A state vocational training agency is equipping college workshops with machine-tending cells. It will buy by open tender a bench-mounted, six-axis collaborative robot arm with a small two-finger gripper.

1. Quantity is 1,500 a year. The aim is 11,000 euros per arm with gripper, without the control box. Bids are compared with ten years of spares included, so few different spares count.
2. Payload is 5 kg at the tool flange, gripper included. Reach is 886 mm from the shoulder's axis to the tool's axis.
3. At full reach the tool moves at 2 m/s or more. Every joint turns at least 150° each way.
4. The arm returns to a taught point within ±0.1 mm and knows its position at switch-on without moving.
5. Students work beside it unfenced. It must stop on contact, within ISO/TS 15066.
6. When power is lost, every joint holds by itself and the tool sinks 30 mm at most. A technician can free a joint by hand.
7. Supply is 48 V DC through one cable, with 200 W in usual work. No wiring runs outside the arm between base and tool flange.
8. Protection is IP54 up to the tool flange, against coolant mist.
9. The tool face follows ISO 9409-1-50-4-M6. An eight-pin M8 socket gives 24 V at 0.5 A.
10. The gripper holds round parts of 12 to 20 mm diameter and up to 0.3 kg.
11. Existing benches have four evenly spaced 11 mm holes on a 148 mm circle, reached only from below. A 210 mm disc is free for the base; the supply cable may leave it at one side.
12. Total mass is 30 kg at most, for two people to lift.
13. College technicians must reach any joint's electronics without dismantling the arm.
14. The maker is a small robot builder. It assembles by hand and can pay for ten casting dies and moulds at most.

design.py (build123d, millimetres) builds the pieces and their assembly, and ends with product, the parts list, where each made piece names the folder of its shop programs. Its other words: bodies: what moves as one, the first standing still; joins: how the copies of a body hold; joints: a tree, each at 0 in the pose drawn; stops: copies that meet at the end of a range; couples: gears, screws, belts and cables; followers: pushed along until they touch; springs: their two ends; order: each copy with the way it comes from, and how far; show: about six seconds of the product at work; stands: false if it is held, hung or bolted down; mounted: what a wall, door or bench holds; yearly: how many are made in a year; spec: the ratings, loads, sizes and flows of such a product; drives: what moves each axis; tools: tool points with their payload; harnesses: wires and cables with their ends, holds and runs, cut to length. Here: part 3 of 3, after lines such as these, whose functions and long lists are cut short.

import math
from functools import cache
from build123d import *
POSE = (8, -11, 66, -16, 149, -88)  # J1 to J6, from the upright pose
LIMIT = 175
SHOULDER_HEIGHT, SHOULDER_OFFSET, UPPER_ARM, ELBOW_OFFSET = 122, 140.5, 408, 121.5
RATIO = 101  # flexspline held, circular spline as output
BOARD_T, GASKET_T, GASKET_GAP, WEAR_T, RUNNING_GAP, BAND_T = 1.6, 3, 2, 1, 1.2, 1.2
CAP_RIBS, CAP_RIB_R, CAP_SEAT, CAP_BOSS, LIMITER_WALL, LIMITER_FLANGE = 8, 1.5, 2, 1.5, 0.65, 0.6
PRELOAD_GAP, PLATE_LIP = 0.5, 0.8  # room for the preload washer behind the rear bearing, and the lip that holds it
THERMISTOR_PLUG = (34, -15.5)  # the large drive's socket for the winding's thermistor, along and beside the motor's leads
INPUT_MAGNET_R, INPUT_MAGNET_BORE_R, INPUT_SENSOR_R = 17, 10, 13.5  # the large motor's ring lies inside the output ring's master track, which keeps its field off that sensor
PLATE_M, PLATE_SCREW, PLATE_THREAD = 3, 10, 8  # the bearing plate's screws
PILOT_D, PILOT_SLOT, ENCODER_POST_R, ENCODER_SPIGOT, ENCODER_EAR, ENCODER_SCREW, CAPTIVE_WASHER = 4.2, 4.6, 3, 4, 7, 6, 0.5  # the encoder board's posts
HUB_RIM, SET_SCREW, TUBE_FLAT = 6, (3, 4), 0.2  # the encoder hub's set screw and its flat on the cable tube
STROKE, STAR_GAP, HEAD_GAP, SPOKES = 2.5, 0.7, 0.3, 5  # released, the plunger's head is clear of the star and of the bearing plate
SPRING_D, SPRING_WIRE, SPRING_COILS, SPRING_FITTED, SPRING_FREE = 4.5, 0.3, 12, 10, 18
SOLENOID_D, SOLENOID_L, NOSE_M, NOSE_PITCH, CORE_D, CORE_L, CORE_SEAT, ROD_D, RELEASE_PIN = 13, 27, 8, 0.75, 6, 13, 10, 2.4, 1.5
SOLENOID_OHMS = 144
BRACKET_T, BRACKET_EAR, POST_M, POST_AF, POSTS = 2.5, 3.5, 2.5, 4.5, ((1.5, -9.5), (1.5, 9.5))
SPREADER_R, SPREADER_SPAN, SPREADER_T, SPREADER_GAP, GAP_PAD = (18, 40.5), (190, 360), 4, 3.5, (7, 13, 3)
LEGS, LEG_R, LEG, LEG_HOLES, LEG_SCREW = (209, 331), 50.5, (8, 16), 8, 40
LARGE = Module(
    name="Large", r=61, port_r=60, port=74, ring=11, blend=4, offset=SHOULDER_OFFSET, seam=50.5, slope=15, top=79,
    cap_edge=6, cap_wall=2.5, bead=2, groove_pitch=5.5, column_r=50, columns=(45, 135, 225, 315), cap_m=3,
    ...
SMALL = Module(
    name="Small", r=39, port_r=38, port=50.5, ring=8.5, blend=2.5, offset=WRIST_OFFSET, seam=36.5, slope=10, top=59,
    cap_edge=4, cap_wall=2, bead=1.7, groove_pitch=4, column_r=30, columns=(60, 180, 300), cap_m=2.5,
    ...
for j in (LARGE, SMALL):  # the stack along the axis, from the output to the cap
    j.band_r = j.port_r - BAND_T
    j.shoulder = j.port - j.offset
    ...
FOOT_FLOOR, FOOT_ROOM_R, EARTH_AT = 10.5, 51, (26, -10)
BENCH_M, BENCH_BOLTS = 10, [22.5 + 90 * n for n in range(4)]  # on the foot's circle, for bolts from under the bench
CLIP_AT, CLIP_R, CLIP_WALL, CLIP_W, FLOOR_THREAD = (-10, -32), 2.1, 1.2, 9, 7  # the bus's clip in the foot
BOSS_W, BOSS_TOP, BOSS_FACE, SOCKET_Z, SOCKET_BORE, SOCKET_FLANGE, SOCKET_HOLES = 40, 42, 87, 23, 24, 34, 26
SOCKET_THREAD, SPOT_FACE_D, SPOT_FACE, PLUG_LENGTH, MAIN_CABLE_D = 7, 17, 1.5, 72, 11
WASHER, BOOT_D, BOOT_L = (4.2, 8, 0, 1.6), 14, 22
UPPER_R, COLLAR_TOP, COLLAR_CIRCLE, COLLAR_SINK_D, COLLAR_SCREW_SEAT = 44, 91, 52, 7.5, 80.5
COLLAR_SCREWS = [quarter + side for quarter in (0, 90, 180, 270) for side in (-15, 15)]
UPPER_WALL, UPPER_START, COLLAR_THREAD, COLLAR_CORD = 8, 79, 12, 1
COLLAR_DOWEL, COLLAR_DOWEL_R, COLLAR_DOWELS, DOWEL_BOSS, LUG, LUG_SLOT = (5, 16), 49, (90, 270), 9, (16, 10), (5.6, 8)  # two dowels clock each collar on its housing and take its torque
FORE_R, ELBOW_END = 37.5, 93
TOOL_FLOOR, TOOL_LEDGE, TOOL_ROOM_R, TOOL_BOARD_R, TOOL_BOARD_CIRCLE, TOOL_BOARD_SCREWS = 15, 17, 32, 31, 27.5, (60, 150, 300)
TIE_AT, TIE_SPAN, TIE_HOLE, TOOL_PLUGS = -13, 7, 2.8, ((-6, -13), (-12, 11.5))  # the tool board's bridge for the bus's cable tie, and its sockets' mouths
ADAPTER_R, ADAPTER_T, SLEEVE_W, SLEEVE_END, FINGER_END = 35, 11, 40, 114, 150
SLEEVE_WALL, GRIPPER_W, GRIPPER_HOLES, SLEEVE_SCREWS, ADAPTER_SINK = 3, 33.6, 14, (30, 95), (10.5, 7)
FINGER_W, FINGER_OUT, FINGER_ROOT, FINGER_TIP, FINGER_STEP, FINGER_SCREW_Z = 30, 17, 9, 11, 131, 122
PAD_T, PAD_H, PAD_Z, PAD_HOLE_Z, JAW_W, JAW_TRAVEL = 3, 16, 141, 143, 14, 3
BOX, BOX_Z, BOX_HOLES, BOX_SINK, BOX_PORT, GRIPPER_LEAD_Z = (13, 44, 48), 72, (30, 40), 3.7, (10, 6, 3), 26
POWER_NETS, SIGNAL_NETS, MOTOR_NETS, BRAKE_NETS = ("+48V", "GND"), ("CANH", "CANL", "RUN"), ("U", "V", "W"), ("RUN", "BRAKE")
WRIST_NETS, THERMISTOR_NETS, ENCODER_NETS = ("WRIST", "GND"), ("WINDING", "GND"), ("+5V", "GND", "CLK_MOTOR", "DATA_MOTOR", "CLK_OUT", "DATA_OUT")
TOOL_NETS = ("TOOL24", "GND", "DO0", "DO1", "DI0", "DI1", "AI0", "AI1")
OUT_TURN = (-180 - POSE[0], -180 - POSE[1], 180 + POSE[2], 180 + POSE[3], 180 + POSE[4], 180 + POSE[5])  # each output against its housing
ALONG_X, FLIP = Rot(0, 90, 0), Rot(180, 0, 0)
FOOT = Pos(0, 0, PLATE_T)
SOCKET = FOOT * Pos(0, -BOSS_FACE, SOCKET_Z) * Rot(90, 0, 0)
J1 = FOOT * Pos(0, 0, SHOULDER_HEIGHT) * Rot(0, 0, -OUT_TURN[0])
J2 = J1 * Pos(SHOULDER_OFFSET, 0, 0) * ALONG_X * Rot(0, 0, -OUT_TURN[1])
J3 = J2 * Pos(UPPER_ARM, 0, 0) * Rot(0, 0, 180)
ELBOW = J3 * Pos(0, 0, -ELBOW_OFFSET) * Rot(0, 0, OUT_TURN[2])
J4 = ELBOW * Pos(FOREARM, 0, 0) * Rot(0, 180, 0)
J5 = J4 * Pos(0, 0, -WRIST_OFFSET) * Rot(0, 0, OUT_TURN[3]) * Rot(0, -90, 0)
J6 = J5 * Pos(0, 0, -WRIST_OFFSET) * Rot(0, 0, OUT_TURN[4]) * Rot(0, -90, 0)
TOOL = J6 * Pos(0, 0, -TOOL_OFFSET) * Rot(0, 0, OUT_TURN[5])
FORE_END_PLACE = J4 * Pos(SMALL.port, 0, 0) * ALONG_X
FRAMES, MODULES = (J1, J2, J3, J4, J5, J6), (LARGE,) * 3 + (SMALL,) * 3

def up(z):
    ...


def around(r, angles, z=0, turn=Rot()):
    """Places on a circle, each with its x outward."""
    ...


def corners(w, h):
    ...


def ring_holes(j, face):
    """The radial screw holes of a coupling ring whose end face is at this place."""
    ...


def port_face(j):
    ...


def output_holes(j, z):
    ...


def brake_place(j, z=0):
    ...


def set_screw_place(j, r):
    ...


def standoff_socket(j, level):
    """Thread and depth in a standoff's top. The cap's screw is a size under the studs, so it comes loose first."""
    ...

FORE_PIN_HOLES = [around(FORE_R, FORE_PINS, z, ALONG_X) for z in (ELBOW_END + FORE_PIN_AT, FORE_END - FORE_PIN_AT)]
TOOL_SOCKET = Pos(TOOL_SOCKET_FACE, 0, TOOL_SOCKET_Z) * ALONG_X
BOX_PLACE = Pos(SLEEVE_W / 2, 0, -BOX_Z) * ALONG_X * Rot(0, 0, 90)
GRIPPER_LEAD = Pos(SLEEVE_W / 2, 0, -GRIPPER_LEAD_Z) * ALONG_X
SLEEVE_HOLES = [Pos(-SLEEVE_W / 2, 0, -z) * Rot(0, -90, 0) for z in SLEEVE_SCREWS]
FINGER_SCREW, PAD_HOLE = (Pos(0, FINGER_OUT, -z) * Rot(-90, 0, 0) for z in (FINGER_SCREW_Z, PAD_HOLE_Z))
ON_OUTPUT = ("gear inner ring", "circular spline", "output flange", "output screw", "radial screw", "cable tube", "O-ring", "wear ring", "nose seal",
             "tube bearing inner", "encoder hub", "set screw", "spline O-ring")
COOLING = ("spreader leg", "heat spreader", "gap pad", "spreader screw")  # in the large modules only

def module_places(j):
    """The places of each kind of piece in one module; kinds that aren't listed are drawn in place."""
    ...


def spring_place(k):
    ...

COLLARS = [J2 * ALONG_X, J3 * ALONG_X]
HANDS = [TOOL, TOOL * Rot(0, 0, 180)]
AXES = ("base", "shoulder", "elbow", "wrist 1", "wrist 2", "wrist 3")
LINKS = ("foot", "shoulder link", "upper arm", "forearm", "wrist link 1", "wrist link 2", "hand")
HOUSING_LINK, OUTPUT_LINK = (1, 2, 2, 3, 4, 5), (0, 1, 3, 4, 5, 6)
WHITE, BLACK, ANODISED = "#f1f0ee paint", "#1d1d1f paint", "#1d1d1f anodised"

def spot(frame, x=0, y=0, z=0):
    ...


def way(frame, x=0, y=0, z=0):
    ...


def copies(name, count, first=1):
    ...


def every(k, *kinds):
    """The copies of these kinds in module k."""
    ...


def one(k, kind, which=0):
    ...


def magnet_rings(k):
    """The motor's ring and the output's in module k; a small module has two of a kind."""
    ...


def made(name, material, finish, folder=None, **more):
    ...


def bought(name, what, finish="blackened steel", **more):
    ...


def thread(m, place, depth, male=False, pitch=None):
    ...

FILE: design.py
def module_pieces(j):
    n, g = j.name, j.grams
    gear = f"strain wave reducer SHG-{j.gear_size}-100, sealed hat type with crossed roller bearing and Oldham coupling"
    motor = f"frameless torque motor {2 * j.stator_r:g} x {j.stack}, 48 V {j.motor}"
    solenoid = f"tubular push solenoid {SOLENOID_D} x {SOLENOID_L} with cone pole and rear pin, 48 V {SOLENOID_OHMS} ohm, held at 1.4 W, 2 N at stroke {STROKE}, rod {j.bracket - j.head_top:.1f}"
    steady = f"thin-section ball bearing {j.tube_bearing}-2RS, {2 * j.tube_r:g} x {2 * j.tube_bearing_r:g} x {j.tube_bearing_w}"
    nonius = "nonius magnet ring {:g} x {:g}, 32 pole pairs, on a steel carrier"
    pieces = {
        **made(f"{n} housing", "aluminium A380", WHITE), **made(f"{n} cap", "PC-ABS", "#232326 plastic"), **made(f"{n} gasket", "foam", "black rubber"),
        **made(f"{n} band", "rubber EPDM", "#f1f0ee rubber"), **made(f"{n} wear ring", "PTFE", "#c9c9c9 plastic"),
        **made(f"{n} output flange", "aluminium 6061-T6", "aluminium"), **made(f"{n} cable tube", "stainless steel 304", "stainless steel"),
        **made(f"{n} motor shaft", "stainless steel 420", "stainless steel"), **made(f"{n} bearing plate", "aluminium 6061-T6", "aluminium"),
        **made(f"{n} brake hub", "alloy steel 42CrMo4", "blackened steel"), **made(f"{n} brake star", "spring steel", "blackened steel"),
        **made(f"{n} plunger", "stainless steel 420", "stainless steel"), **made(f"{n} encoder hub", "aluminium 6061-T6", "aluminium"),
        **made(f"{n} encoder board", "FR4", "green plastic"), **made(f"{n} drive board", "FR4", "green plastic"), **made(f"{n} encoder post", "stainless steel 303", "stainless steel"),
        **bought(f"{n} gear outer ring", gear, "steel", grams=g["outer"]),
        **bought(f"{n} gear inner ring", gear, "steel", grams=g["inner"], threads=[thread(j.m, at, j.race) for at in output_holes(j, j.race_front - 1)]),
        **bought(f"{n} circular spline", gear, grams=g["spline"]), **bought(f"{n} flexspline", gear, "steel", grams=g["flex"]),
        **bought(f"{n} wave generator", gear, "steel", grams=g["wave"]), **bought(f"{n} Oldham ring", gear, grams=g["oldham"]),
        **bought(f"{n} retaining ring", f"spiral retaining ring (circlip) for a DIN 471 groove, {2 * j.cam_seat_r} x {j.keeper[1]}", material="spring steel", flexible=True),
        **bought(f"{n} brim O-ring", f"ORING {2 * (j.brim_seal_r - j.cord):g}x{j.cord}", "black rubber", material="rubber NBR"),
        **bought(f"{n} spline O-ring", f"ORING {2 * (j.spline_seal_r - j.cord):g}x{j.cord}", "black rubber", material="rubber NBR"),
        **bought(f"{n} stator", motor, "copper", grams=g["stator"]), **bought(f"{n} rotor", motor, "steel", grams=g["rotor"]),
        **bought(f"{n} bearing inner", f"BEARING {j.bearing}", "steel"), **bought(f"{n} bearing outer", f"BEARING {j.bearing}", "steel"),
        **bought(f"{n} lip seal", f"radial shaft seal {2 * j.shaft_r:g} x {2 * j.seal_r:g} x {j.seal_w} NBR", "black rubber", material="rubber NBR"),
        **bought(f"{n} O-ring", f"ORING {int(2 * j.groove_r)}x{j.cord}", "black rubber"),
        **bought(f"{n} wave washer", f"nested wave spring washer for a {2 * j.star_seat_r:g} shaft, free height {j.washer_gap + 0.8:g}, {j.washer_force} N at {j.washer_gap}",
                 material="spring steel", flexible=True),
        **bought(f"{n} preload washer", f"wave spring washer for a {2 * j.bearing_r:g} bore, free height 1.5, 40 N at {PRELOAD_GAP}", material="spring steel", flexible=True),
        **bought(f"{n} tube bearing inner", steady, "steel", grams=1), **bought(f"{n} tube bearing outer", steady, "steel", grams=2.5),
        **bought(f"{n} nose seal", f"radial shaft seal {2 * j.nose_r:g} x {2 * j.nose_seal_r:g} x {j.nose_seal_w} NBR", "black rubber", material="rubber NBR"),
        **bought(f"{n} snap ring", f"circlip DIN 471 {2 * j.star_seat_r:g} x {j.clip_t}", material="spring steel", flexible=True),
        **bought(f"{n} solenoid", solenoid, "zinc steel", grams=20, threads=[thread(NOSE_M, Pos(), BRACKET_T, True, NOSE_PITCH)]), **bought(f"{n} armature", solenoid, "steel", grams=4),
        **bought(f"{n} bracket post", f"hexagon standoff, male-female, M{POST_M} x {j.post}, stud {j.plate_t}", "brass", material="brass C360",
                 threads=[thread(POST_M, Pos(), j.plate_t, male=True), thread(POST_M, up(j.post), 6)]),
        **bought(f"{n} magnet ring", nonius.format(2 * j.magnet_r, 2 * j.magnet_seat_r), grams=g["magnet"]),
        **bought(f"{n} wire bush", f"split strain relief bush for a {2 * j.bush_r:g} bundle", "black rubber", material="TPE"),
        **bought(f"{n} grommet", f"split strain relief grommet with bell mouth, for a {2 * j.tube_r + 2:g} hole", "black rubber", material="rubber"),
        **bought(f"{n} gear screw", f"ISO4762 M{j.m}x{j.gear_screw}"), **bought(f"{n} output screw", f"ISO4762 M{j.m}x{j.out_screw}"),
        **bought(f"{n} radial screw", f"ISO10642 M{j.m}x{j.radial_screw}"), **bought(f"{n} solenoid screw", f"ISO4762 M{POST_M}x8"),
        **bought(f"{n} set screw", "ISO4026 M{}x{}".format(*SET_SCREW)), **bought(f"{n} plate screw", f"ISO4762 M{PLATE_M}x{PLATE_SCREW}"),
        **bought(f"{n} encoder screw", f"socket cap screw M{POST_M}x{ENCODER_SCREW} with captive washer", material="bolt steel 23MnB4",
                 threads=[thread(POST_M, Pos(), ENCODER_SCREW - CAPTIVE_WASHER, male=True)]),
        **bought(f"{n} cap screw", f"ISO4762 M{j.cap_m}x{j.cap_screw} {SEALING}"),
        **bought(f"{n} limiter", f"knurled compression limiter with flange, for M{j.cap_m}, {CAP_SEAT} long", "brass", material="brass C360")}
    for level, kind in enumerate(("board", "cap")):
        m, depth = standoff_socket(j, level)
        pieces |= bought(f"{n} {kind} standoff", f"steel hexagon standoff {j.standoffs[level]} long, M{j.column_m} male, M{m} female", "zinc steel", material="free-cutting steel 11SMnPb30",
                         threads=[thread(j.column_m, Pos(), j.stud, male=True), thread(m, up(j.standoffs[level]), depth)])
    if j is LARGE:
        pieces |= {**made(f"{n} heat spreader", "aluminium 1050-H14", "aluminium"), **made(f"{n} spreader leg", "aluminium 6063-T6", "aluminium"),
                   **bought(f"{n} input magnet ring", nonius.format(2 * INPUT_MAGNET_R, 2 * INPUT_MAGNET_BORE_R), grams=g["input_magnet"]),
                   **bought(f"{n} spreader screw", f"ISO4762 M{PLATE_M}x{LEG_SCREW}"),
                   **bought(f"{n} gap pad", "soft thermal gap pad {} x {} x {}, 6 W/mK, insulating, self-adhesive".format(*GAP_PAD), "#7f93b5 rubber", material="silicone")}
    return pieces


GRIPPER = "parallel gripper actuator with servo motor, 24 V 10 W, 12 mm stroke, 30 N"
TOOL_PLUG, BASE_PLUG = "M8 plug, 8 pins, moulded", "circular cable plug with boot, shell 28, 7 pins, 25 A"
SEALING = "sealing screw with an O-ring under the head"
# The caps' screws go in dry, since threadlocker cracks PC-ABS; all other screws and studs take threadlocker
# What is glued is set in retaining compound or, at the forearm, epoxy; the spreader's legs stand in thermal paste
PIECES = {
    **module_pieces(LARGE), **module_pieces(SMALL),
    **made("Mounting plate", "aluminium 6061-T6", ANODISED), **made("Foot", "aluminium A356", BLACK), **made("Collar", "aluminium 6061-T6", ANODISED),
    **made("Foot band", "rubber EPDM", "black rubber", "Large band"), **made("Tool band", "rubber EPDM", "black rubber", "Small band"),
    **made("Upper arm tube", "aluminium 6061-T6", WHITE), **made("Forearm tube", "aluminium 6061-T6", WHITE), **made("Elbow", "aluminium A356", WHITE),
    **made("Forearm end", "aluminium 6061-T6", "aluminium"), **made("Wire guide", "stainless steel 304", "stainless steel"), **made("Brake spring", "spring steel", "steel"),
    **made("Tool flange", "aluminium 6061-T6", ANODISED), **made("Tool board", "FR4", "green plastic"), **made("Gripper adapter", "aluminium 6061-T6", WHITE),
    **made("Gripper sleeve", "aluminium 6063-T6", WHITE), **made("Finger", "aluminium 6061-T6", "aluminium"), **made("Finger pad", "rubber NBR", "#4a2f2a rubber"),
    **made("Solenoid bracket", "aluminium 5052-H32", "aluminium"), **bought("Foot washer", "ISO7089 M8", "stainless steel"), **bought("Pad screw", "ISO10642 M3x8", "stainless steel"),
    **bought("Tube screw", "ISO4762 M4x16"), **bought("Tube dowel", "ISO2338 4x10", "steel"), **bought("Forearm pin", "ISO2338 5x8", WHITE),
    **bought("Foot dowel", "ISO2338 6x24", "steel"), **bought("Tool dowel", "ISO2338 6x12", "steel"), **bought("Foot bolt", "ISO4762 M8x35", "stainless steel"),
    **bought("Cable clip", "P-clip for a 4 bundle, M4", "black plastic", material="PA6"), **bought("Clip screw", "ISO4762 M4x8", "zinc steel"),
    **bought("Collar O-ring", f"ORING {int(2 * LARGE.band_r)}x{COLLAR_CORD}", "black rubber"),
    **bought("Earth screw", "ISO4762 M4x6", "zinc steel"), **bought("Socket screw", "ISO4762 M3x8", "stainless steel"), **bought("Collar screw", f"ISO4762 M4x25 {SEALING}"),

    **bought("Collar dowel", "ISO2338 {}x{}".format(*COLLAR_DOWEL), "steel"),
    **bought("Guide screw", "ISO4762 M3x6"), **bought("Forearm screw", "ISO10642 M3x8"), **bought("Tool board screw", "ISO4762 M3x6"),
    **bought("Adapter screw", "ISO4762 M6x12", "stainless steel"), **bought("Gripper screw", "ISO4762 M3x16"), **bought("Sleeve screw", "ISO10642 M3x8", "stainless steel"),
    **bought("Controller screw", "ISO4762 M2.5x12", "stainless steel"), **bought("Finger screw", "ISO4762 M3x10", "stainless steel"),
    **bought("Sleeve bush", "barbed push-in cable bush for an 8 hole", "#f1f0ee rubber", material="TPE"),
    **bought("Guide bush", "rubber grommet for a 19 hole", "black rubber", material="rubber"),
    **bought("Base socket", "circular flange socket with panel seal, shell 28, 7 pins, 25 A", "chrome", grams=45, threads=[thread(26, up(16), 10, True, 1.5)]),
    **bought("Base plug", BASE_PLUG, "chrome", grams=95, threads=[thread(26, up(16), 10, False, 1.5)]), **bought("Plug boot", BASE_PLUG, "black rubber", grams=2),
    **bought("Tool socket", "M8 panel socket, 8 pins, with panel seal and leads", "chrome", grams=6, threads=[thread(8, Pos(), 7, True, 1), thread(8, up(8), 6, True, 1)]),
    **bought("Tool plug nut", TOOL_PLUG, "chrome", grams=4, threads=[thread(8, up(8), 5.5, False, 1)]), **bought("Tool plug", TOOL_PLUG, "#e08a1e plastic", grams=5),
    **bought("Gripper body", GRIPPER, "aluminium", grams=240, threads=[*(thread(3, up(-ADAPTER_T) * at, 7) for at in corners(GRIPPER_HOLES, GRIPPER_HOLES)),
                                                                       *(thread(3, at * up((GRIPPER_W - SLEEVE_W) / 2), 6.8) for at in SLEEVE_HOLES)]),
    **bought("Gripper jaw", GRIPPER, "steel", grams=15, threads=[thread(3, FINGER_SCREW * up(FINGER_ROOT - FINGER_OUT), FINGER_ROOT - JAW_TRAVEL)]),
    **bought("Gripper controller", "gripper controller 24 V 10 W", "white plastic", grams=35)}

BODIES = {link: [] for link in LINKS}
BODIES["shoulder link"] += ["Large band-1"]
BODIES["upper arm"] += ["Upper arm tube-1", *copies("Collar", 2), *copies("Collar O-ring", 2), *copies("Collar screw", 16), *copies("Wire guide", 2), *copies("Guide bush", 2), *copies("Guide screw", 4),
                        *copies("Tube screw", 16), *copies("Tube dowel", 2), *copies("Collar dowel", 4)]
BODIES["forearm"] += ["Elbow-1", "Large band-2", "Forearm tube-1", "Forearm end-1", "Small O-ring-4", "Small band-3", *copies("Forearm screw", 8), *copies("Forearm pin", 4)]
BODIES["wrist link 1"] += ["Small band-1"]
BODIES["wrist link 2"] += ["Small band-2"]
BODIES["hand"] += ["Tool flange-1", "Tool band-1", "Tool board-1", *copies("Tool board screw", 3), "Tool socket-1", "Tool plug nut-1", "Tool plug-1", "Tool dowel-1",
                   "Gripper adapter-1", *copies("Adapter screw", 4), "Gripper body-1", *copies("Gripper screw", 4), "Gripper sleeve-1", "Sleeve bush-1", *copies("Sleeve screw", 2),
                   "Gripper controller-1", *copies("Controller screw", 4)]
JOINS = [*([f"Foot dowel-{n}", "Mounting plate-1", "press"] for n in (1, 2)), ["Tool dowel-1", "Gripper adapter-1", "press"], ["Sleeve bush-1", "Gripper sleeve-1", "press"],
         *([pin, "Upper arm tube-1", "press"] for pin in copies("Tube dowel", 2)), *([pin, "Forearm tube-1", "press"] for pin in copies("Forearm pin", 4)),
         *([pin, one(k, "housing"), "press"] for k in (1, 2) for pin in copies("Collar dowel", 2, 2 * k - 1)),
         *([f"Collar-{n}", "Upper arm tube-1", "glue"] for n in (1, 2)), ["Elbow-1", "Forearm tube-1", "glue"], ["Forearm end-1", "Forearm tube-1", "glue"]]
JOINTS, COUPLES, DRIVES, STOPS, SPRINGS, FOLLOWERS = [], [], [], [], [], []

for k, (axis, frame, j) in enumerate(zip(AXES, FRAMES, MODULES)):
    housing, rotor, pin, core = LINKS[HOUSING_LINK[k]], f"{axis} rotor", f"{axis} brake", f"{axis} solenoid"
    motor_ring, output_ring = magnet_rings(k)
    BODIES[housing] += every(k, "housing", "cap", "gasket", "cap screw", "gear outer ring", "flexspline", "gear screw", "lip seal", "stator", "bearing outer", "preload washer", "bearing plate",
                             "solenoid", "solenoid screw", "encoder board", "drive board", "grommet", "wire bush", "board standoff", "cap standoff", "bracket post",
                             "limiter", "brim O-ring", "plate screw", "encoder post", "encoder screw", *COOLING * (j is LARGE))
    BODIES[housing] += [f"Solenoid bracket-{k + 1}"]
    BODIES[LINKS[OUTPUT_LINK[k]]] += every(k, *ON_OUTPUT) + [output_ring]
    # The star turns with the rotor by friction, and slips on its hub when the plunger catches it at speed; it is listed with the rotor
    BODIES[rotor] = every(k, "motor shaft", "rotor", "wave generator", "Oldham ring", "retaining ring", "bearing inner", "brake hub", "tube bearing outer",
                          "brake star", "wave washer", "snap ring") + [motor_ring]
    BODIES[pin], BODIES[core] = every(k, "plunger"), every(k, "armature")
    JOINS += [[one(k, "stator"), one(k, "housing"), "glue"], [one(k, "lip seal"), one(k, "housing"), "press"], [one(k, "wire bush"), one(k, "bearing plate"), "press"],
              [one(k, "bearing outer"), one(k, "housing"), "glue"], [one(k, "bearing outer", 1), one(k, "bearing plate"), "glue"],
              [one(k, "tube bearing outer"), one(k, "brake hub"), "glue"], [one(k, "gasket"), one(k, "housing"), "glue"],
              *([ring, one(k, "motor shaft"), "press"] for ring in every(k, "bearing inner", "brake hub")),
              [one(k, "rotor"), one(k, "motor shaft"), "glue"], *([post, one(k, "bearing plate"), "press"] for post in every(k, "encoder post")),
              *([sleeve, one(k, "cap"), "press"] for sleeve in every(k, "limiter")),
              *([pad, one(k, "heat spreader"), "glue"] for pad in every(k, "gap pad") if j is LARGE),  # by their own adhesive, as the gaskets are
              [motor_ring, one(k, "brake hub"), "glue"], [output_ring, one(k, "encoder hub"), "glue"],
              *([part, one(k, "output flange"), "press"] for part in every(k, "cable tube", "nose seal"))]
    along = {"at": spot(frame, z=j.seat - j.race / 2), "axis": way(frame, z=1)}
    JOINTS += [{"name": axis, "type": "hinge", "on": LINKS[k], "moves": LINKS[k + 1], **along, "range": [-LIMIT - POSE[k], LIMIT - POSE[k]]},  # the controller also keeps the links apart
               {"name": rotor, "type": "hinge", "on": housing, "moves": rotor, **along},
               *({"name": name, "type": "slide", "on": housing, "moves": name, "at": spot(frame * brake_place(j, z)), "axis": along["axis"], "range": [0, STROKE]}
                 for name, z in ((pin, j.sleeve_top - 5), (core, j.bracket + CORE_SEAT)))]  # 0: powered and released
    FOLLOWERS += [{"joint": pin, "between": every(k, "plunger", "armature"), "toward": 1}]
    COUPLES += [{"follows": rotor, "drive": axis, "ratio": RATIO if OUTPUT_LINK[k] > k else -RATIO, "between": every(k, "wave generator", "circular spline" if OUTPUT_LINK[k] > k else "flexspline"), "unit": True}]
    DRIVES += [{"joint": axis, "by": every(k, "stator", "rotor"), "rated": j.rated, "peak": j.peak, "speed": j.speed, "brake": True},
               {"joint": core, "by": every(k, "solenoid", "armature"), "rated": 1.2, "peak": 2, "speed": 200}]
    STOPS += [{"joint": core, "at": end, "between": every(k, "armature", "solenoid")} for end in (0, STROKE)]
    SPRINGS += [{"copy": f"Brake spring-{k + 1}", "from": [housing, spot(spring_place(k))], "to": [pin, spot(spring_place(k), z=SPRING_FITTED)]}]

for n, hand in enumerate(HANDS, 1):
    finger = f"finger {n}"
    BODIES[finger] = [f"{name}-{n}" for name in ("Gripper jaw", "Finger", "Finger screw", "Finger pad", "Pad screw")]
    JOINS += [[f"Finger pad-{n}", f"Finger-{n}", "glue"]]
    JOINTS += [{"name": finger, "type": "slide", "on": "hand", "moves": finger, "at": spot(hand, 0, 6, 5 - SLEEVE_END), "axis": way(hand, y=1), "range": [-JAW_TRAVEL, JAW_TRAVEL]}]
    DRIVES += [{"joint": finger, "by": ["Gripper body-1", f"Gripper jaw-{n}"], "rated": 30, "peak": 40, "speed": 40}]  # one motor moves both jaws together


# ---------------------------------------------------------------- order of assembly
def put(names, frame=None, travel=40, z=1):
    """A step: the copies come in along the frame's z."""
    return {"put": [names] if isinstance(names, str) else names, **({"from": way(frame, z=z), "travel": travel} if frame else {})}


def group(name, *steps):
    return {"group": name, "steps": list(steps)}


def module_steps(k):
    axis, frame, (motor_ring, output_ring) = AXES[k], FRAMES[k], magnet_rings(k)

    def rear(names):
        return put(names, frame, 170)

    def front(names):
        return put(names, frame, 170, -1)

    def bearing(which):
        return [one(k, "bearing inner", which), one(k, "bearing outer", which)]

    return [group(f"{axis} shaft", put(every(k, "motor shaft")), front(every(k, "rotor")), front(bearing(0)), rear(bearing(1))),
            group(f"{axis} star", put(every(k, "brake hub")), *(front(every(k, kind)) for kind in ("brake star", "wave washer", "snap ring")),
                  rear(every(k, "tube bearing inner", "tube bearing outer")), rear(motor_ring)),
            group(f"{axis} output", put(every(k, "output flange")), *(rear(every(k, kind)) for kind in ("nose seal", "cable tube", "spline O-ring"))),
            group(f"{axis} encoder", put(every(k, "encoder hub")), front(output_ring)),
            group(f"{axis} release", put(f"Solenoid bracket-{k + 1}"), rear(every(k, "solenoid", "armature"))),
            group(f"{axis} plate", put(every(k, "bearing plate")), rear(every(k, "encoder post"))),
            group(f"{axis} cap", put(every(k, "cap")), rear(every(k, "limiter"))),
            group(f"{axis} module", put(every(k, "housing")), *([put(copies("Collar dowel", 2, 2 * k - 1), COLLARS[k - 1])] if k in (1, 2) else []),
                  front(every(k, "lip seal")), rear(every(k, "stator")), rear(f"@{axis} shaft"),
                  rear(every(k, "preload washer")), rear(f"@{axis} plate"), rear(every(k, "plate screw")), rear(every(k, "wire bush")),
                  rear(f"Brake spring-{k + 1}"), rear(every(k, "plunger")), rear(f"@{axis} star"), rear(every(k, "bracket post")), rear(f"@{axis} release"), rear(every(k, "solenoid screw")),
                  front(every(k, "brim O-ring")), front(every(k, "gear outer ring", "gear inner ring", "circular spline", "flexspline", "wave generator", "Oldham ring")),
                  front(every(k, "gear screw")), front(every(k, "retaining ring")),
                  front(f"@{axis} output"), front(every(k, "output screw")), front(every(k, "wear ring")), front(every(k, "O-ring")),
                  rear(every(k, "encoder board")), rear(every(k, "encoder screw")),
                  rear(f"@{axis} encoder"), put(every(k, "set screw"), frame * Rot(0, 0, OUT_TURN[k]) * set_screw_place(MODULES[k], 0)[0], 12),
                  *(rear(every(k, kind)) for kind in COOLING if MODULES[k] is LARGE),
                  rear(every(k, "board standoff")), rear(every(k, "drive board")), rear(every(k, "cap standoff")),
                  *([put(f"Collar O-ring-{k}", COLLARS[k - 1])] if k in (1, 2) else []))]


def radial_steps(k):
    output = FRAMES[k] * Rot(0, 0, OUT_TURN[k])
    return [put(screw, output * at, 20) for screw, at in zip(every(k, "radial screw"), module_places(MODULES[k])["radial screw"])]


def collar_steps(n):
    """Each screw is brought in beside the tube and driven along it."""
    return [{"put": [screw], "path": [way(COLLARS[n], z=45), way(COLLARS[n] * at, x=260)]}
            for screw, at in zip(copies("Collar screw", 8, 8 * n + 1), around(COLLAR_CIRCLE, COLLAR_SCREWS))]


ORDER = [
    *(step for k in range(6) for step in module_steps(k)),
    group("upper arm", put("Upper arm tube-1"), *(put(names, COLLARS[n - 1], z=-1) for n in (1, 2)
                                                  for names in (f"Tube dowel-{n}", f"Collar-{n}", copies("Tube screw", 8, 8 * n - 7), f"Wire guide-{n}", copies("Guide screw", 2, 2 * n - 1), f"Guide bush-{n}"))),
    group("forearm", put("Elbow-1"), *(put(name, ELBOW * ALONG_X) for name in ("Forearm tube-1", "Forearm end-1", "Small O-ring-4")),
          *(put(pin, ELBOW * ALONG_X * at, 20) for pin, at in zip(copies("Forearm pin", 4), sum(FORE_PIN_HOLES, [])))),
    group("tool flange", put("Tool flange-1"), put("Tool board-1", TOOL), put(copies("Tool board screw", 3), TOOL), put("Tool socket-1", TOOL * TOOL_SOCKET)),
    group("gripper", put(["Gripper body-1", *copies("Gripper jaw", 2)]), put("Gripper adapter-1", TOOL), put(copies("Gripper screw", 4), TOOL), put("Tool dowel-1", TOOL)),
    *(group(f"finger {n}", put(f"Finger-{n}"), *(put(f"{name}-{n}", hand * FINGER_SCREW, z=-1) for name in ("Finger pad", "Pad screw"))) for n, hand in enumerate(HANDS, 1)),
    # Two couplings are made on the bench, where a straight driver reaches the screws that later face the foot and the first wrist housing.
    group("shoulder", put("@base module"), put("@shoulder module", J2), *radial_steps(1), put("Large band-1", J2, 12)),
    group("wrist end", put("@wrist 3 module"), put("@tool flange", J6, z=-1), *radial_steps(5), put("Tool band-1", J6, 60, -1)),
    put("Mounting plate-1"), put(copies("Foot dowel", 2), FOOT), put("Foot-1", FOOT), put(copies("Foot washer", 4), FOOT, 80), put(copies("Foot bolt", 4), FOOT, 80), put("Earth screw-1", FOOT, 70),
    put("Base socket-1", SOCKET), put(copies("Socket screw", 4), SOCKET), put("Cable clip-1", FOOT, 70), put("Clip screw-1", FOOT, 70),
    put("@shoulder", J1), *radial_steps(0), put("Foot band-1", J1, 12, -1),
    put("@upper arm", COLLARS[0]), *collar_steps(0),
    put("@elbow module", COLLARS[0]), *collar_steps(1),
    put("@forearm", J3, z=-1), *radial_steps(2), put("Large band-2", J3, 12),
    put("@wrist 1 module", ELBOW * ALONG_X), *(put(screw, J4 * at, 20) for screw, at in zip(copies("Forearm screw", 8), ring_holes(SMALL, port_face(SMALL)))),
    put("Small band-3", FORE_END_PLACE, 12),
    put("@wrist 2 module", J4, z=-1), *radial_steps(3), put("Small band-1", J4, 10),
    put("@wrist end", J5, z=-1), *radial_steps(4), put("Small band-2", J5, 10),
    *(put(names, FRAMES[k], 50) for k, axis in enumerate(AXES) for names in (every(k, "grommet"), every(k, "gasket"), f"@{axis} cap", every(k, "cap screw"))),
    put("@gripper", TOOL, z=-1), put(copies("Adapter screw", 4), TOOL, 140, -1), put("Gripper sleeve-1", TOOL, 140, -1), put(copies("Sleeve screw", 2), TOOL * SLEEVE_HOLES[0]),
    put("Sleeve bush-1", TOOL * GRIPPER_LEAD), put("Gripper controller-1", TOOL * BOX_PLACE), put(copies("Controller screw", 4), TOOL * BOX_PLACE),
    *(put(name, hand * FINGER_SCREW) for n, hand in enumerate(HANDS, 1) for name in (f"@finger {n}", f"Finger screw-{n}")),
    put(["Tool plug nut-1", "Tool plug-1"], TOOL * TOOL_SOCKET), put(["Base plug-1", "Plug boot-1"], SOCKET)]


# ---------------------------------------------------------------- wiring
# Rails: 48 V from the control box, whose electronic fuse allows 9 A without end and 20 A for two seconds (4.2 A in usual work), through the base plug and all six drives
#   to the tool board. A 5 A fuse on the elbow's drive guards the wrist's thinner wires, and a 1 A fuse the tool board. Each drive makes 5 V (0.2 A: encoders) and from
#   that 3.3 V (0.05 A: processor, CAN); the tool board makes 24 V (0.8 A, switched and limited) for the gripper and from that 3.3 V.
# RUN is a second 48 V rail (0.25 A) with a 1 A fuse and its own poles of the control box's two stop contactors. It alone feeds the brake solenoids (J4; they pull in
#   one after the other with 0.33 A and hold with 0.1 A) and the gate drivers' 12 V, and no motor can feed it back.
# The stop button has the drives brake, and after 0.3 s at most opens both rails: the bridges lose their gates and all six brakes fall in. The braking resistor
#   is in the control box, on the arm's side of the contactors.
# Each motor hangs on its drive's three half bridges (J3; 11 A large, 2 A small, about twice that at peak), and both encoders on J5.
#   At top speed the large motor makes 38 V, and its 0.3 ohm winding takes 3.3 V more at rated torque, where it loses 36 W cold and 45 W warm.
#   A thermistor beside the transistors has the drive slow the move from 80 C, and stop it at 95 C. One in that winding (J9) has it do so at lower limits than the motor's
#   own 90 C and 110 C, so that the skin stays below the burn threshold; tests set them.
# CAN is a twisted pair from the control box to the terminator on the tool board.
POWER_COLOURS, SIGNAL_COLOURS, TOOL_COLOURS = ("red", "black"), ("yellow", "green", "orange"), ("red", "blue", "white", "brown", "green", "yellow", "grey", "pink")
CAN_PAIR, CAN_PAIR_D = "2x0.05 twisted pair, torsion-rated robot cable, flex PTFE", 1.4  # two cores of 0.7 at a lay of 15, with no jacket
BUS_AMPS, RUN_AMPS = (9, 8, 6, 4, 3, 2, 0.6), 0.25
BUS_LENGTHS = (184, 175, 345, 530, 125, 125, 125)  # free lengths between a section's two holds
LEAD_LENGTHS = {LARGE: dict(motor=65, thermistor=66, brake=45, encoder=28, tube=(29, 25), port=(57, 50)), SMALL: dict(motor=52, brake=33, encoder=26, tube=(19, 22), port=(45, 40))}
INLET_TAIL, WRIST_TAIL, TOOL_TAILS = 45, 24, (30, 28)  # from a hold to its power plug and its signal plug


def plug(k, ref, **more):
    return {"board": one(k, "drive board"), "ref": ref, **more}


def wires(nets, gauge, colours, amps, ends="ab"):
    return [[net, f"{ends[0]}.{n}", f"{ends[1]}.{n}", f"{gauge} {colour}", amps] for n, (net, colour) in enumerate(zip(nets, colours), 1)]


def module_harnesses(k):
    """The leads of motor, thermistor and solenoid and the encoder cable, each round a notch of the drive board."""
    j, axis, after = MODULES[k], AXES[k], one(k, "cap standoff")
    leads, brake, encoder = (FRAMES[k] * Rot(0, 0, angle) for angle in (j.lead_at, j.brake_at, j.encoder_at))
    top, exit_z, lane, length = j.drive + BOARD_T, j.stator + j.stack + j.end_turn / 2, j.r - j.wall - 0.1 * j.r, LEAD_LENGTHS[j]
    thermistor = [
        {"name": f"{axis} thermistor", "after": one(k, "stator"),
         "ends": {"a": {"on": one(k, "stator"), "by": "lead", "at": spot(leads, j.stator_r - 2.7, -4.5, exit_z), "out": way(leads, x=1), "row": way(leads, y=1), "pitch": 0.8}, "b": plug(k, "J9", after=after)},
         "runs": [{"via": ["a", length["thermistor"], spot(leads, lane - 2, -7, j.plate_top), spot(leads, lane - 5, THERMISTOR_PLUG[1], top), "b"], "dressed": True}],
         "wires": wires(THERMISTOR_NETS, "AWG30 PTFE", ("white", "blue"), 0.001)}] if j is LARGE else []
    return thermistor + [
        {"name": f"{axis} motor", "after": one(k, "stator"),
         "ends": {"a": {"on": one(k, "stator"), "by": "lead", "at": spot(leads, j.stator_r - 2.7, 0, exit_z), "out": way(leads, x=1), "row": way(leads, y=1), "pitch": j.end_turn / 3}, "b": plug(k, "J3", after=after)},
         "runs": [{"via": ["a", length["motor"], spot(leads, lane, 0, j.plate_top), spot(leads, j.r - j.wall - 0.06 * j.r, j.lead_plugs[0], j.drive - 2), "b"], "dressed": True}],
         "wires": wires(MOTOR_NETS, f"{j.motor_wire} PTFE", ("brown", "black", "grey"), j.motor_amps)},
        {"name": f"{axis} brake", "after": after,
         "ends": {"a": {"on": one(k, "solenoid"), "by": "lead", "at": spot(brake, j.brake_r, SOLENOID_D / 2, j.drive - 7), "out": way(brake, y=1), "row": way(brake, z=1), "pitch": 1}, "b": plug(k, "J4")},
         "runs": [["a", length["brake"], spot(leads, j.notch_r + 2, 0, j.drive - 7), spot(leads, j.notch_r + 5, j.lead_plugs[1], j.drive - 1), "b"]],
         "wires": wires(BRAKE_NETS, "AWG28 PTFE", ("red", "blue"), 0.1)},
        {"name": f"{axis} encoders", "after": after, "ends": {"a": {"board": one(k, "encoder board"), "ref": "J1"}, "b": plug(k, "J5")},
         "runs": [["a", length["encoder"], spot(encoder, j.notch_r + 7, 0, top + 1.5 - (j.drive - j.encoder) / 2), "b"]],
         "wires": wires(ENCODER_NETS, "AWG30 PTFE", TOOL_COLOURS, 0.1)}]


def at_tube(k):
    """An end of a bus section: its plugs, each with its tail; the hold; the way from there out of the module. This one leaves along the axis."""
    j, frame, (power, signal) = MODULES[k], FRAMES[k], LEAD_LENGTHS[MODULES[k]]["tube"]
    hold = {"by": one(k, "grommet"), "at": spot(frame, z=j.drive + BOARD_T / 2), "along": way(frame, z=1), "after": one(k, "grommet")}  # at the elbow the bundle is taped up to size
    tails = [("J8", WRIST_TAIL) if AXES[k] == "elbow" else ("J1", power), ("J6", signal)]
    return [(plug(k, ref, keyed="by its length"), [length]) for ref, length in tails], hold, [spot(frame, z=z) for z in (j.seat, j.spigot_end)]


def at_port(k):
    """This one goes down the housing to the bush in the bearing plate, which keeps the wires off the brake star."""
    j, frame = MODULES[k], FRAMES[k]
    hold = {"by": one(k, "wire bush"), "at": spot(frame, j.bush_x, 0, j.plate_top - j.plate_t / 2), "along": way(frame, z=1)}
    early = {"after": one(k, "cap standoff")} if AXES[k] != "elbow" else {}  # the section is fitted on the bench and hangs from the port
    return [(plug(k, ref, keyed="by its length", **early), [length, spot(frame, j.r - 9, 0.7 * mouth[1], j.drive - 2)])
            for ref, mouth, length in zip(("J2", "J7"), (j.port_plug, j.port_signal), LEAD_LENGTHS[j]["port"])], hold | early, []


def bus(n, after, start, end, between=(), **more):
    """Section n of the bus, a finished harness whose slim plugs go through the cable tube in turn. A bush, clip or tie grips it on each side of the joint.
    In the short sections the fine-stranded wires and the twisted CAN pair lie loose and greased, side by side at the joint's zero; along the arm tubes they are laid up together."""
    harness = {"name": f"bus {n}", "after": after, "ends": {}, "holds": {"a hold": start[1], "b hold": end[1]},
               "runs": [{"via": ["a hold", BUS_LENGTHS[n], *start[2], *between, *end[2][::-1], "b hold"], **more}]}
    for side, (plugs, _, _) in zip("ab", (start, end)):
        for name, (housing, tail) in zip((side, f"{side} signals"), plugs):
            harness["ends"][name] = housing
            harness["runs"].append([name, *tail, f"{side} hold"])
    source, first = ("a", 3) if start is AT_FOOT else ("a signals", 1)
    pair = {"kind": CAN_PAIR, "d": CAN_PAIR_D, "from": source, "to": "b signals",
            "cores": [[net, str(first + pin), str(1 + pin), colour, 0.05] for pin, (net, colour) in enumerate(zip(SIGNAL_NETS[:2], SIGNAL_COLOURS))]}
    run = [] if end is AT_TOOL else [["RUN", f"{source}.{first + 2}", "b signals.3", f"AWG26 flex PTFE {SIGNAL_COLOURS[2]}", RUN_AMPS]]
    return harness | {"wires": wires(("WRIST>+48V", "GND") if n == 3 else POWER_NETS, f"{MODULES[min(n, 5)].bus_wire} flex PTFE", POWER_COLOURS, BUS_AMPS[n]) + run, "cables": [pair]}


AT_FOOT = ([({"on": "Base socket-1", "by": "solder", "at": spot(SOCKET, z=-12), "out": way(SOCKET, z=-1), "row": way(SOCKET, x=1), "pitch": 3.2, "after": "Base socket-1"}, [INLET_TAIL])],
           {"by": "Cable clip-1", "at": spot(FOOT, 0, CLIP_AT[1], FOOT_FLOOR + CLIP_WALL + CLIP_R), "along": way(FOOT, y=1), "after": "Clip screw-1"}, [spot(FOOT, 0, -7, SOCKET_Z + 2)])
AT_TOOL = ([({"board": "Tool board-1", "ref": ref, "after": "Tool board screw-1"}, [length, spot(TOOL, 2 * TIE_AT + 2, mouth[1] / 2, TOOL_LEDGE + 5)])
            for ref, mouth, length in zip(("J1", "J3"), TOOL_PLUGS, TOOL_TAILS)],
           {"tie": "Tool board-1", "at": spot(TOOL, TIE_AT, 0, TOOL_LEDGE + BOARD_T + SMALL.bush_r), "along": way(TOOL, x=1), "after": "Tool board screw-1"}, [])
BOX_TOP, BOX_SIDE = TOOL * Pos(SLEEVE_W / 2 + BOX[0] / 2, -6, BOX[2] / 2 - BOX_Z), TOOL * Pos(SLEEVE_W / 2 + BOX[0] / 2, BOX[1] / 2, -BOX_Z)
HARNESSES = [
    *(harness for k in range(6) for harness in module_harnesses(k)),
    bus(0, "@shoulder", AT_FOOT, at_tube(0)),
    bus(1, "@shoulder module", at_port(0), at_tube(1)),
    bus(2, "@elbow module", at_port(1), at_port(2), [spot(J2, x) for x in (LARGE.port, UPPER_ARM / 2, UPPER_ARM - LARGE.port)], cover="twisted"),
    bus(3, "@wrist 1 module", at_tube(2), at_port(3), [spot(ELBOW, 20, 0, 22), spot(ELBOW, ELBOW_END), spot(J4, SMALL.port)], cover="twisted"),
    *(bus(k + 1, after, at_tube(k), at_port(k + 1)) for k, after in ((3, "@wrist 2 module"), (4, "@wrist end"))),
    bus(6, "@tool flange", at_tube(5), AT_TOOL),
    {"name": "earth", "after": "Socket screw-1",
     "ends": {"a": {"on": "Base socket-1", "by": "solder", "at": spot(SOCKET, 0, -7, -12), "out": way(SOCKET, z=-1)},
              "b": {"on": "Earth screw-1", "by": "ring M4", "at": spot(FOOT, *EARTH_AT, FOOT_FLOOR), "out": [-0.8, -0.6, 0], "row": [0, 0, 1]}},
     "runs": [["a", 65, spot(FOOT, 7, -45, SOCKET_Z - 6), "b"]], "wires": [["PE", "a.1", "b.1", "1.5 mm2 green-yellow", 0]]},
    {"name": "tool socket", "after": "Tool socket-1",
     "ends": {"a": {"on": "Tool socket-1", "by": "lead", "at": spot(TOOL * TOOL_SOCKET, z=-7), "out": way(TOOL, x=-1), "row": way(TOOL, y=1), "pitch": 0.8}, "b": {"board": "Tool board-1", "ref": "J2", "fitted_in_place": True}},
     "runs": [["a", 16, "b"]], "wires": wires(TOOL_NETS, "AWG28 PTFE", TOOL_COLOURS, 0.5)},
    {"name": "tool cable",
     "ends": {"a": {"on": "Tool socket-1", "drawn": "Tool plug-1", "by": "M8 8", "at": spot(TOOL * TOOL_SOCKET, z=38), "out": way(TOOL, x=1)},
              "b": {"on": "Gripper controller-1", "by": "mould", "at": spot(BOX_TOP), "out": way(TOOL, z=1)}},
     "runs": [["a", 125, spot(TOOL, 93, 0, 7), spot(TOOL, 72, -2, -14), spot(TOOL, 42, -5, -24), "b"]],
     "cables": [{"kind": "8x0.14 white sensor cable", "d": 4, "from": "a", "to": "b", "cores": [[net, str(n), str(n), colour, 0.5] for n, (net, colour) in enumerate(zip(TOOL_NETS, TOOL_COLOURS), 1)]}]},
    {"name": "gripper cable",
     "ends": {"a": {"on": "Gripper body-1", "by": "JST SH 4", "row": way(TOOL, y=1), "at": spot(TOOL, GRIPPER_W / 2, 0, -GRIPPER_LEAD_Z), "out": way(TOOL, x=1)},
              "b": {"on": "Gripper controller-1", "by": "mould", "at": spot(BOX_SIDE), "out": way(TOOL, y=1)}},
     "runs": [["a", 90, spot(TOOL, 33, 16, -32), spot(TOOL, 29, 37, -56), "b"]],
     "cables": [{"kind": "4x0.08 white sensor cable", "d": 3, "from": "a", "to": "b", "cores": [[net, str(n), str(n), colour, 0.5] for n, (net, colour) in enumerate(zip(("+24V", "GND", "A", "B"), TOOL_COLOURS), 1)]}]},
    {"name": "main cable",
     "ends": {"a": {"on": "Base socket-1", "drawn": "Base plug-1", "by": "M23 7", "at": spot(SOCKET, z=PLUG_LENGTH + BOOT_L), "out": way(SOCKET, z=1)},
              "b": {"by": "open", "at": [-4, -284, 8], "out": [0, 0.85, 0.53]}},
     "runs": [["a", 110, "b"]],
     "cables": [{"kind": "3x2.5 + 3x0.25 screened robot cable, CAN as a twisted pair", "d": MAIN_CABLE_D, "from": "a", "to": "b",
                 "cores": [["+48V", "1", "1", "red", 9], ["GND", "2", "2", "black", 9], ["CANH", "3", "3", "yellow 0.25 mm2", 0.05], ["CANL", "4", "4", "green 0.25 mm2", 0.05],
                           ["RUN", "5", "5", "orange 0.25 mm2", RUN_AMPS], ["PE", "6", "6", "green-yellow", 0]]}]}]


def move(*angles, grip=0, seconds=1.2):
    return {"move": {**{axis: angle - now for axis, angle, now in zip(AXES, angles, POSE)}, "finger 1": grip, "finger 2": grip}, "seconds": seconds}


product = {
    "name": "Six-axis collaborative robot arm, 5 kg", "yearly": 1500,
    "pieces": PIECES, "bodies": BODIES, "joins": JOINS, "joints": JOINTS, "stops": STOPS, "couples": COUPLES, "springs": SPRINGS, "followers": FOLLOWERS, "drives": DRIVES,
    "tools": [{"on": "Tool flange-1", "at": spot(TOOL), "payload_kg": 5}],
    "harnesses": HARNESSES, "order": ORDER, "stands": False, "mounted": ["Mounting plate-1"],
    "show": [move(-50, 5, 95, 10, 90, -90, grip=JAW_TRAVEL), move(-50, 20, 102, 32, 90, -90, grip=JAW_TRAVEL, seconds=0.8),
             move(-50, 20, 102, 32, 90, -90, grip=-1, seconds=0.3), move(-50, -8, 98, 0, 90, -90, grip=-1, seconds=0.8),
             move(30, 35, 76, 21, 90, 90, grip=-1, seconds=1.6), move(30, 35, 76, 21, 90, 90, grip=JAW_TRAVEL, seconds=0.3), move(*POSE, seconds=1.5)],
    # IP54 is the arm's rating, up to the tool flange; the gripper is not sealed
    "spec": {"grams": 26000, "volts": 48, "watts": 200, "ip": 54, "mates": [["Tool flange-1", "PCD 50"], ["Mounting plate-1", f"M{BENCH_M}"]],
             "loads": [{"on": "Tool flange-1", "newtons": 50, "way": [0, 0, -1], "at": spot(TOOL)}]},
}
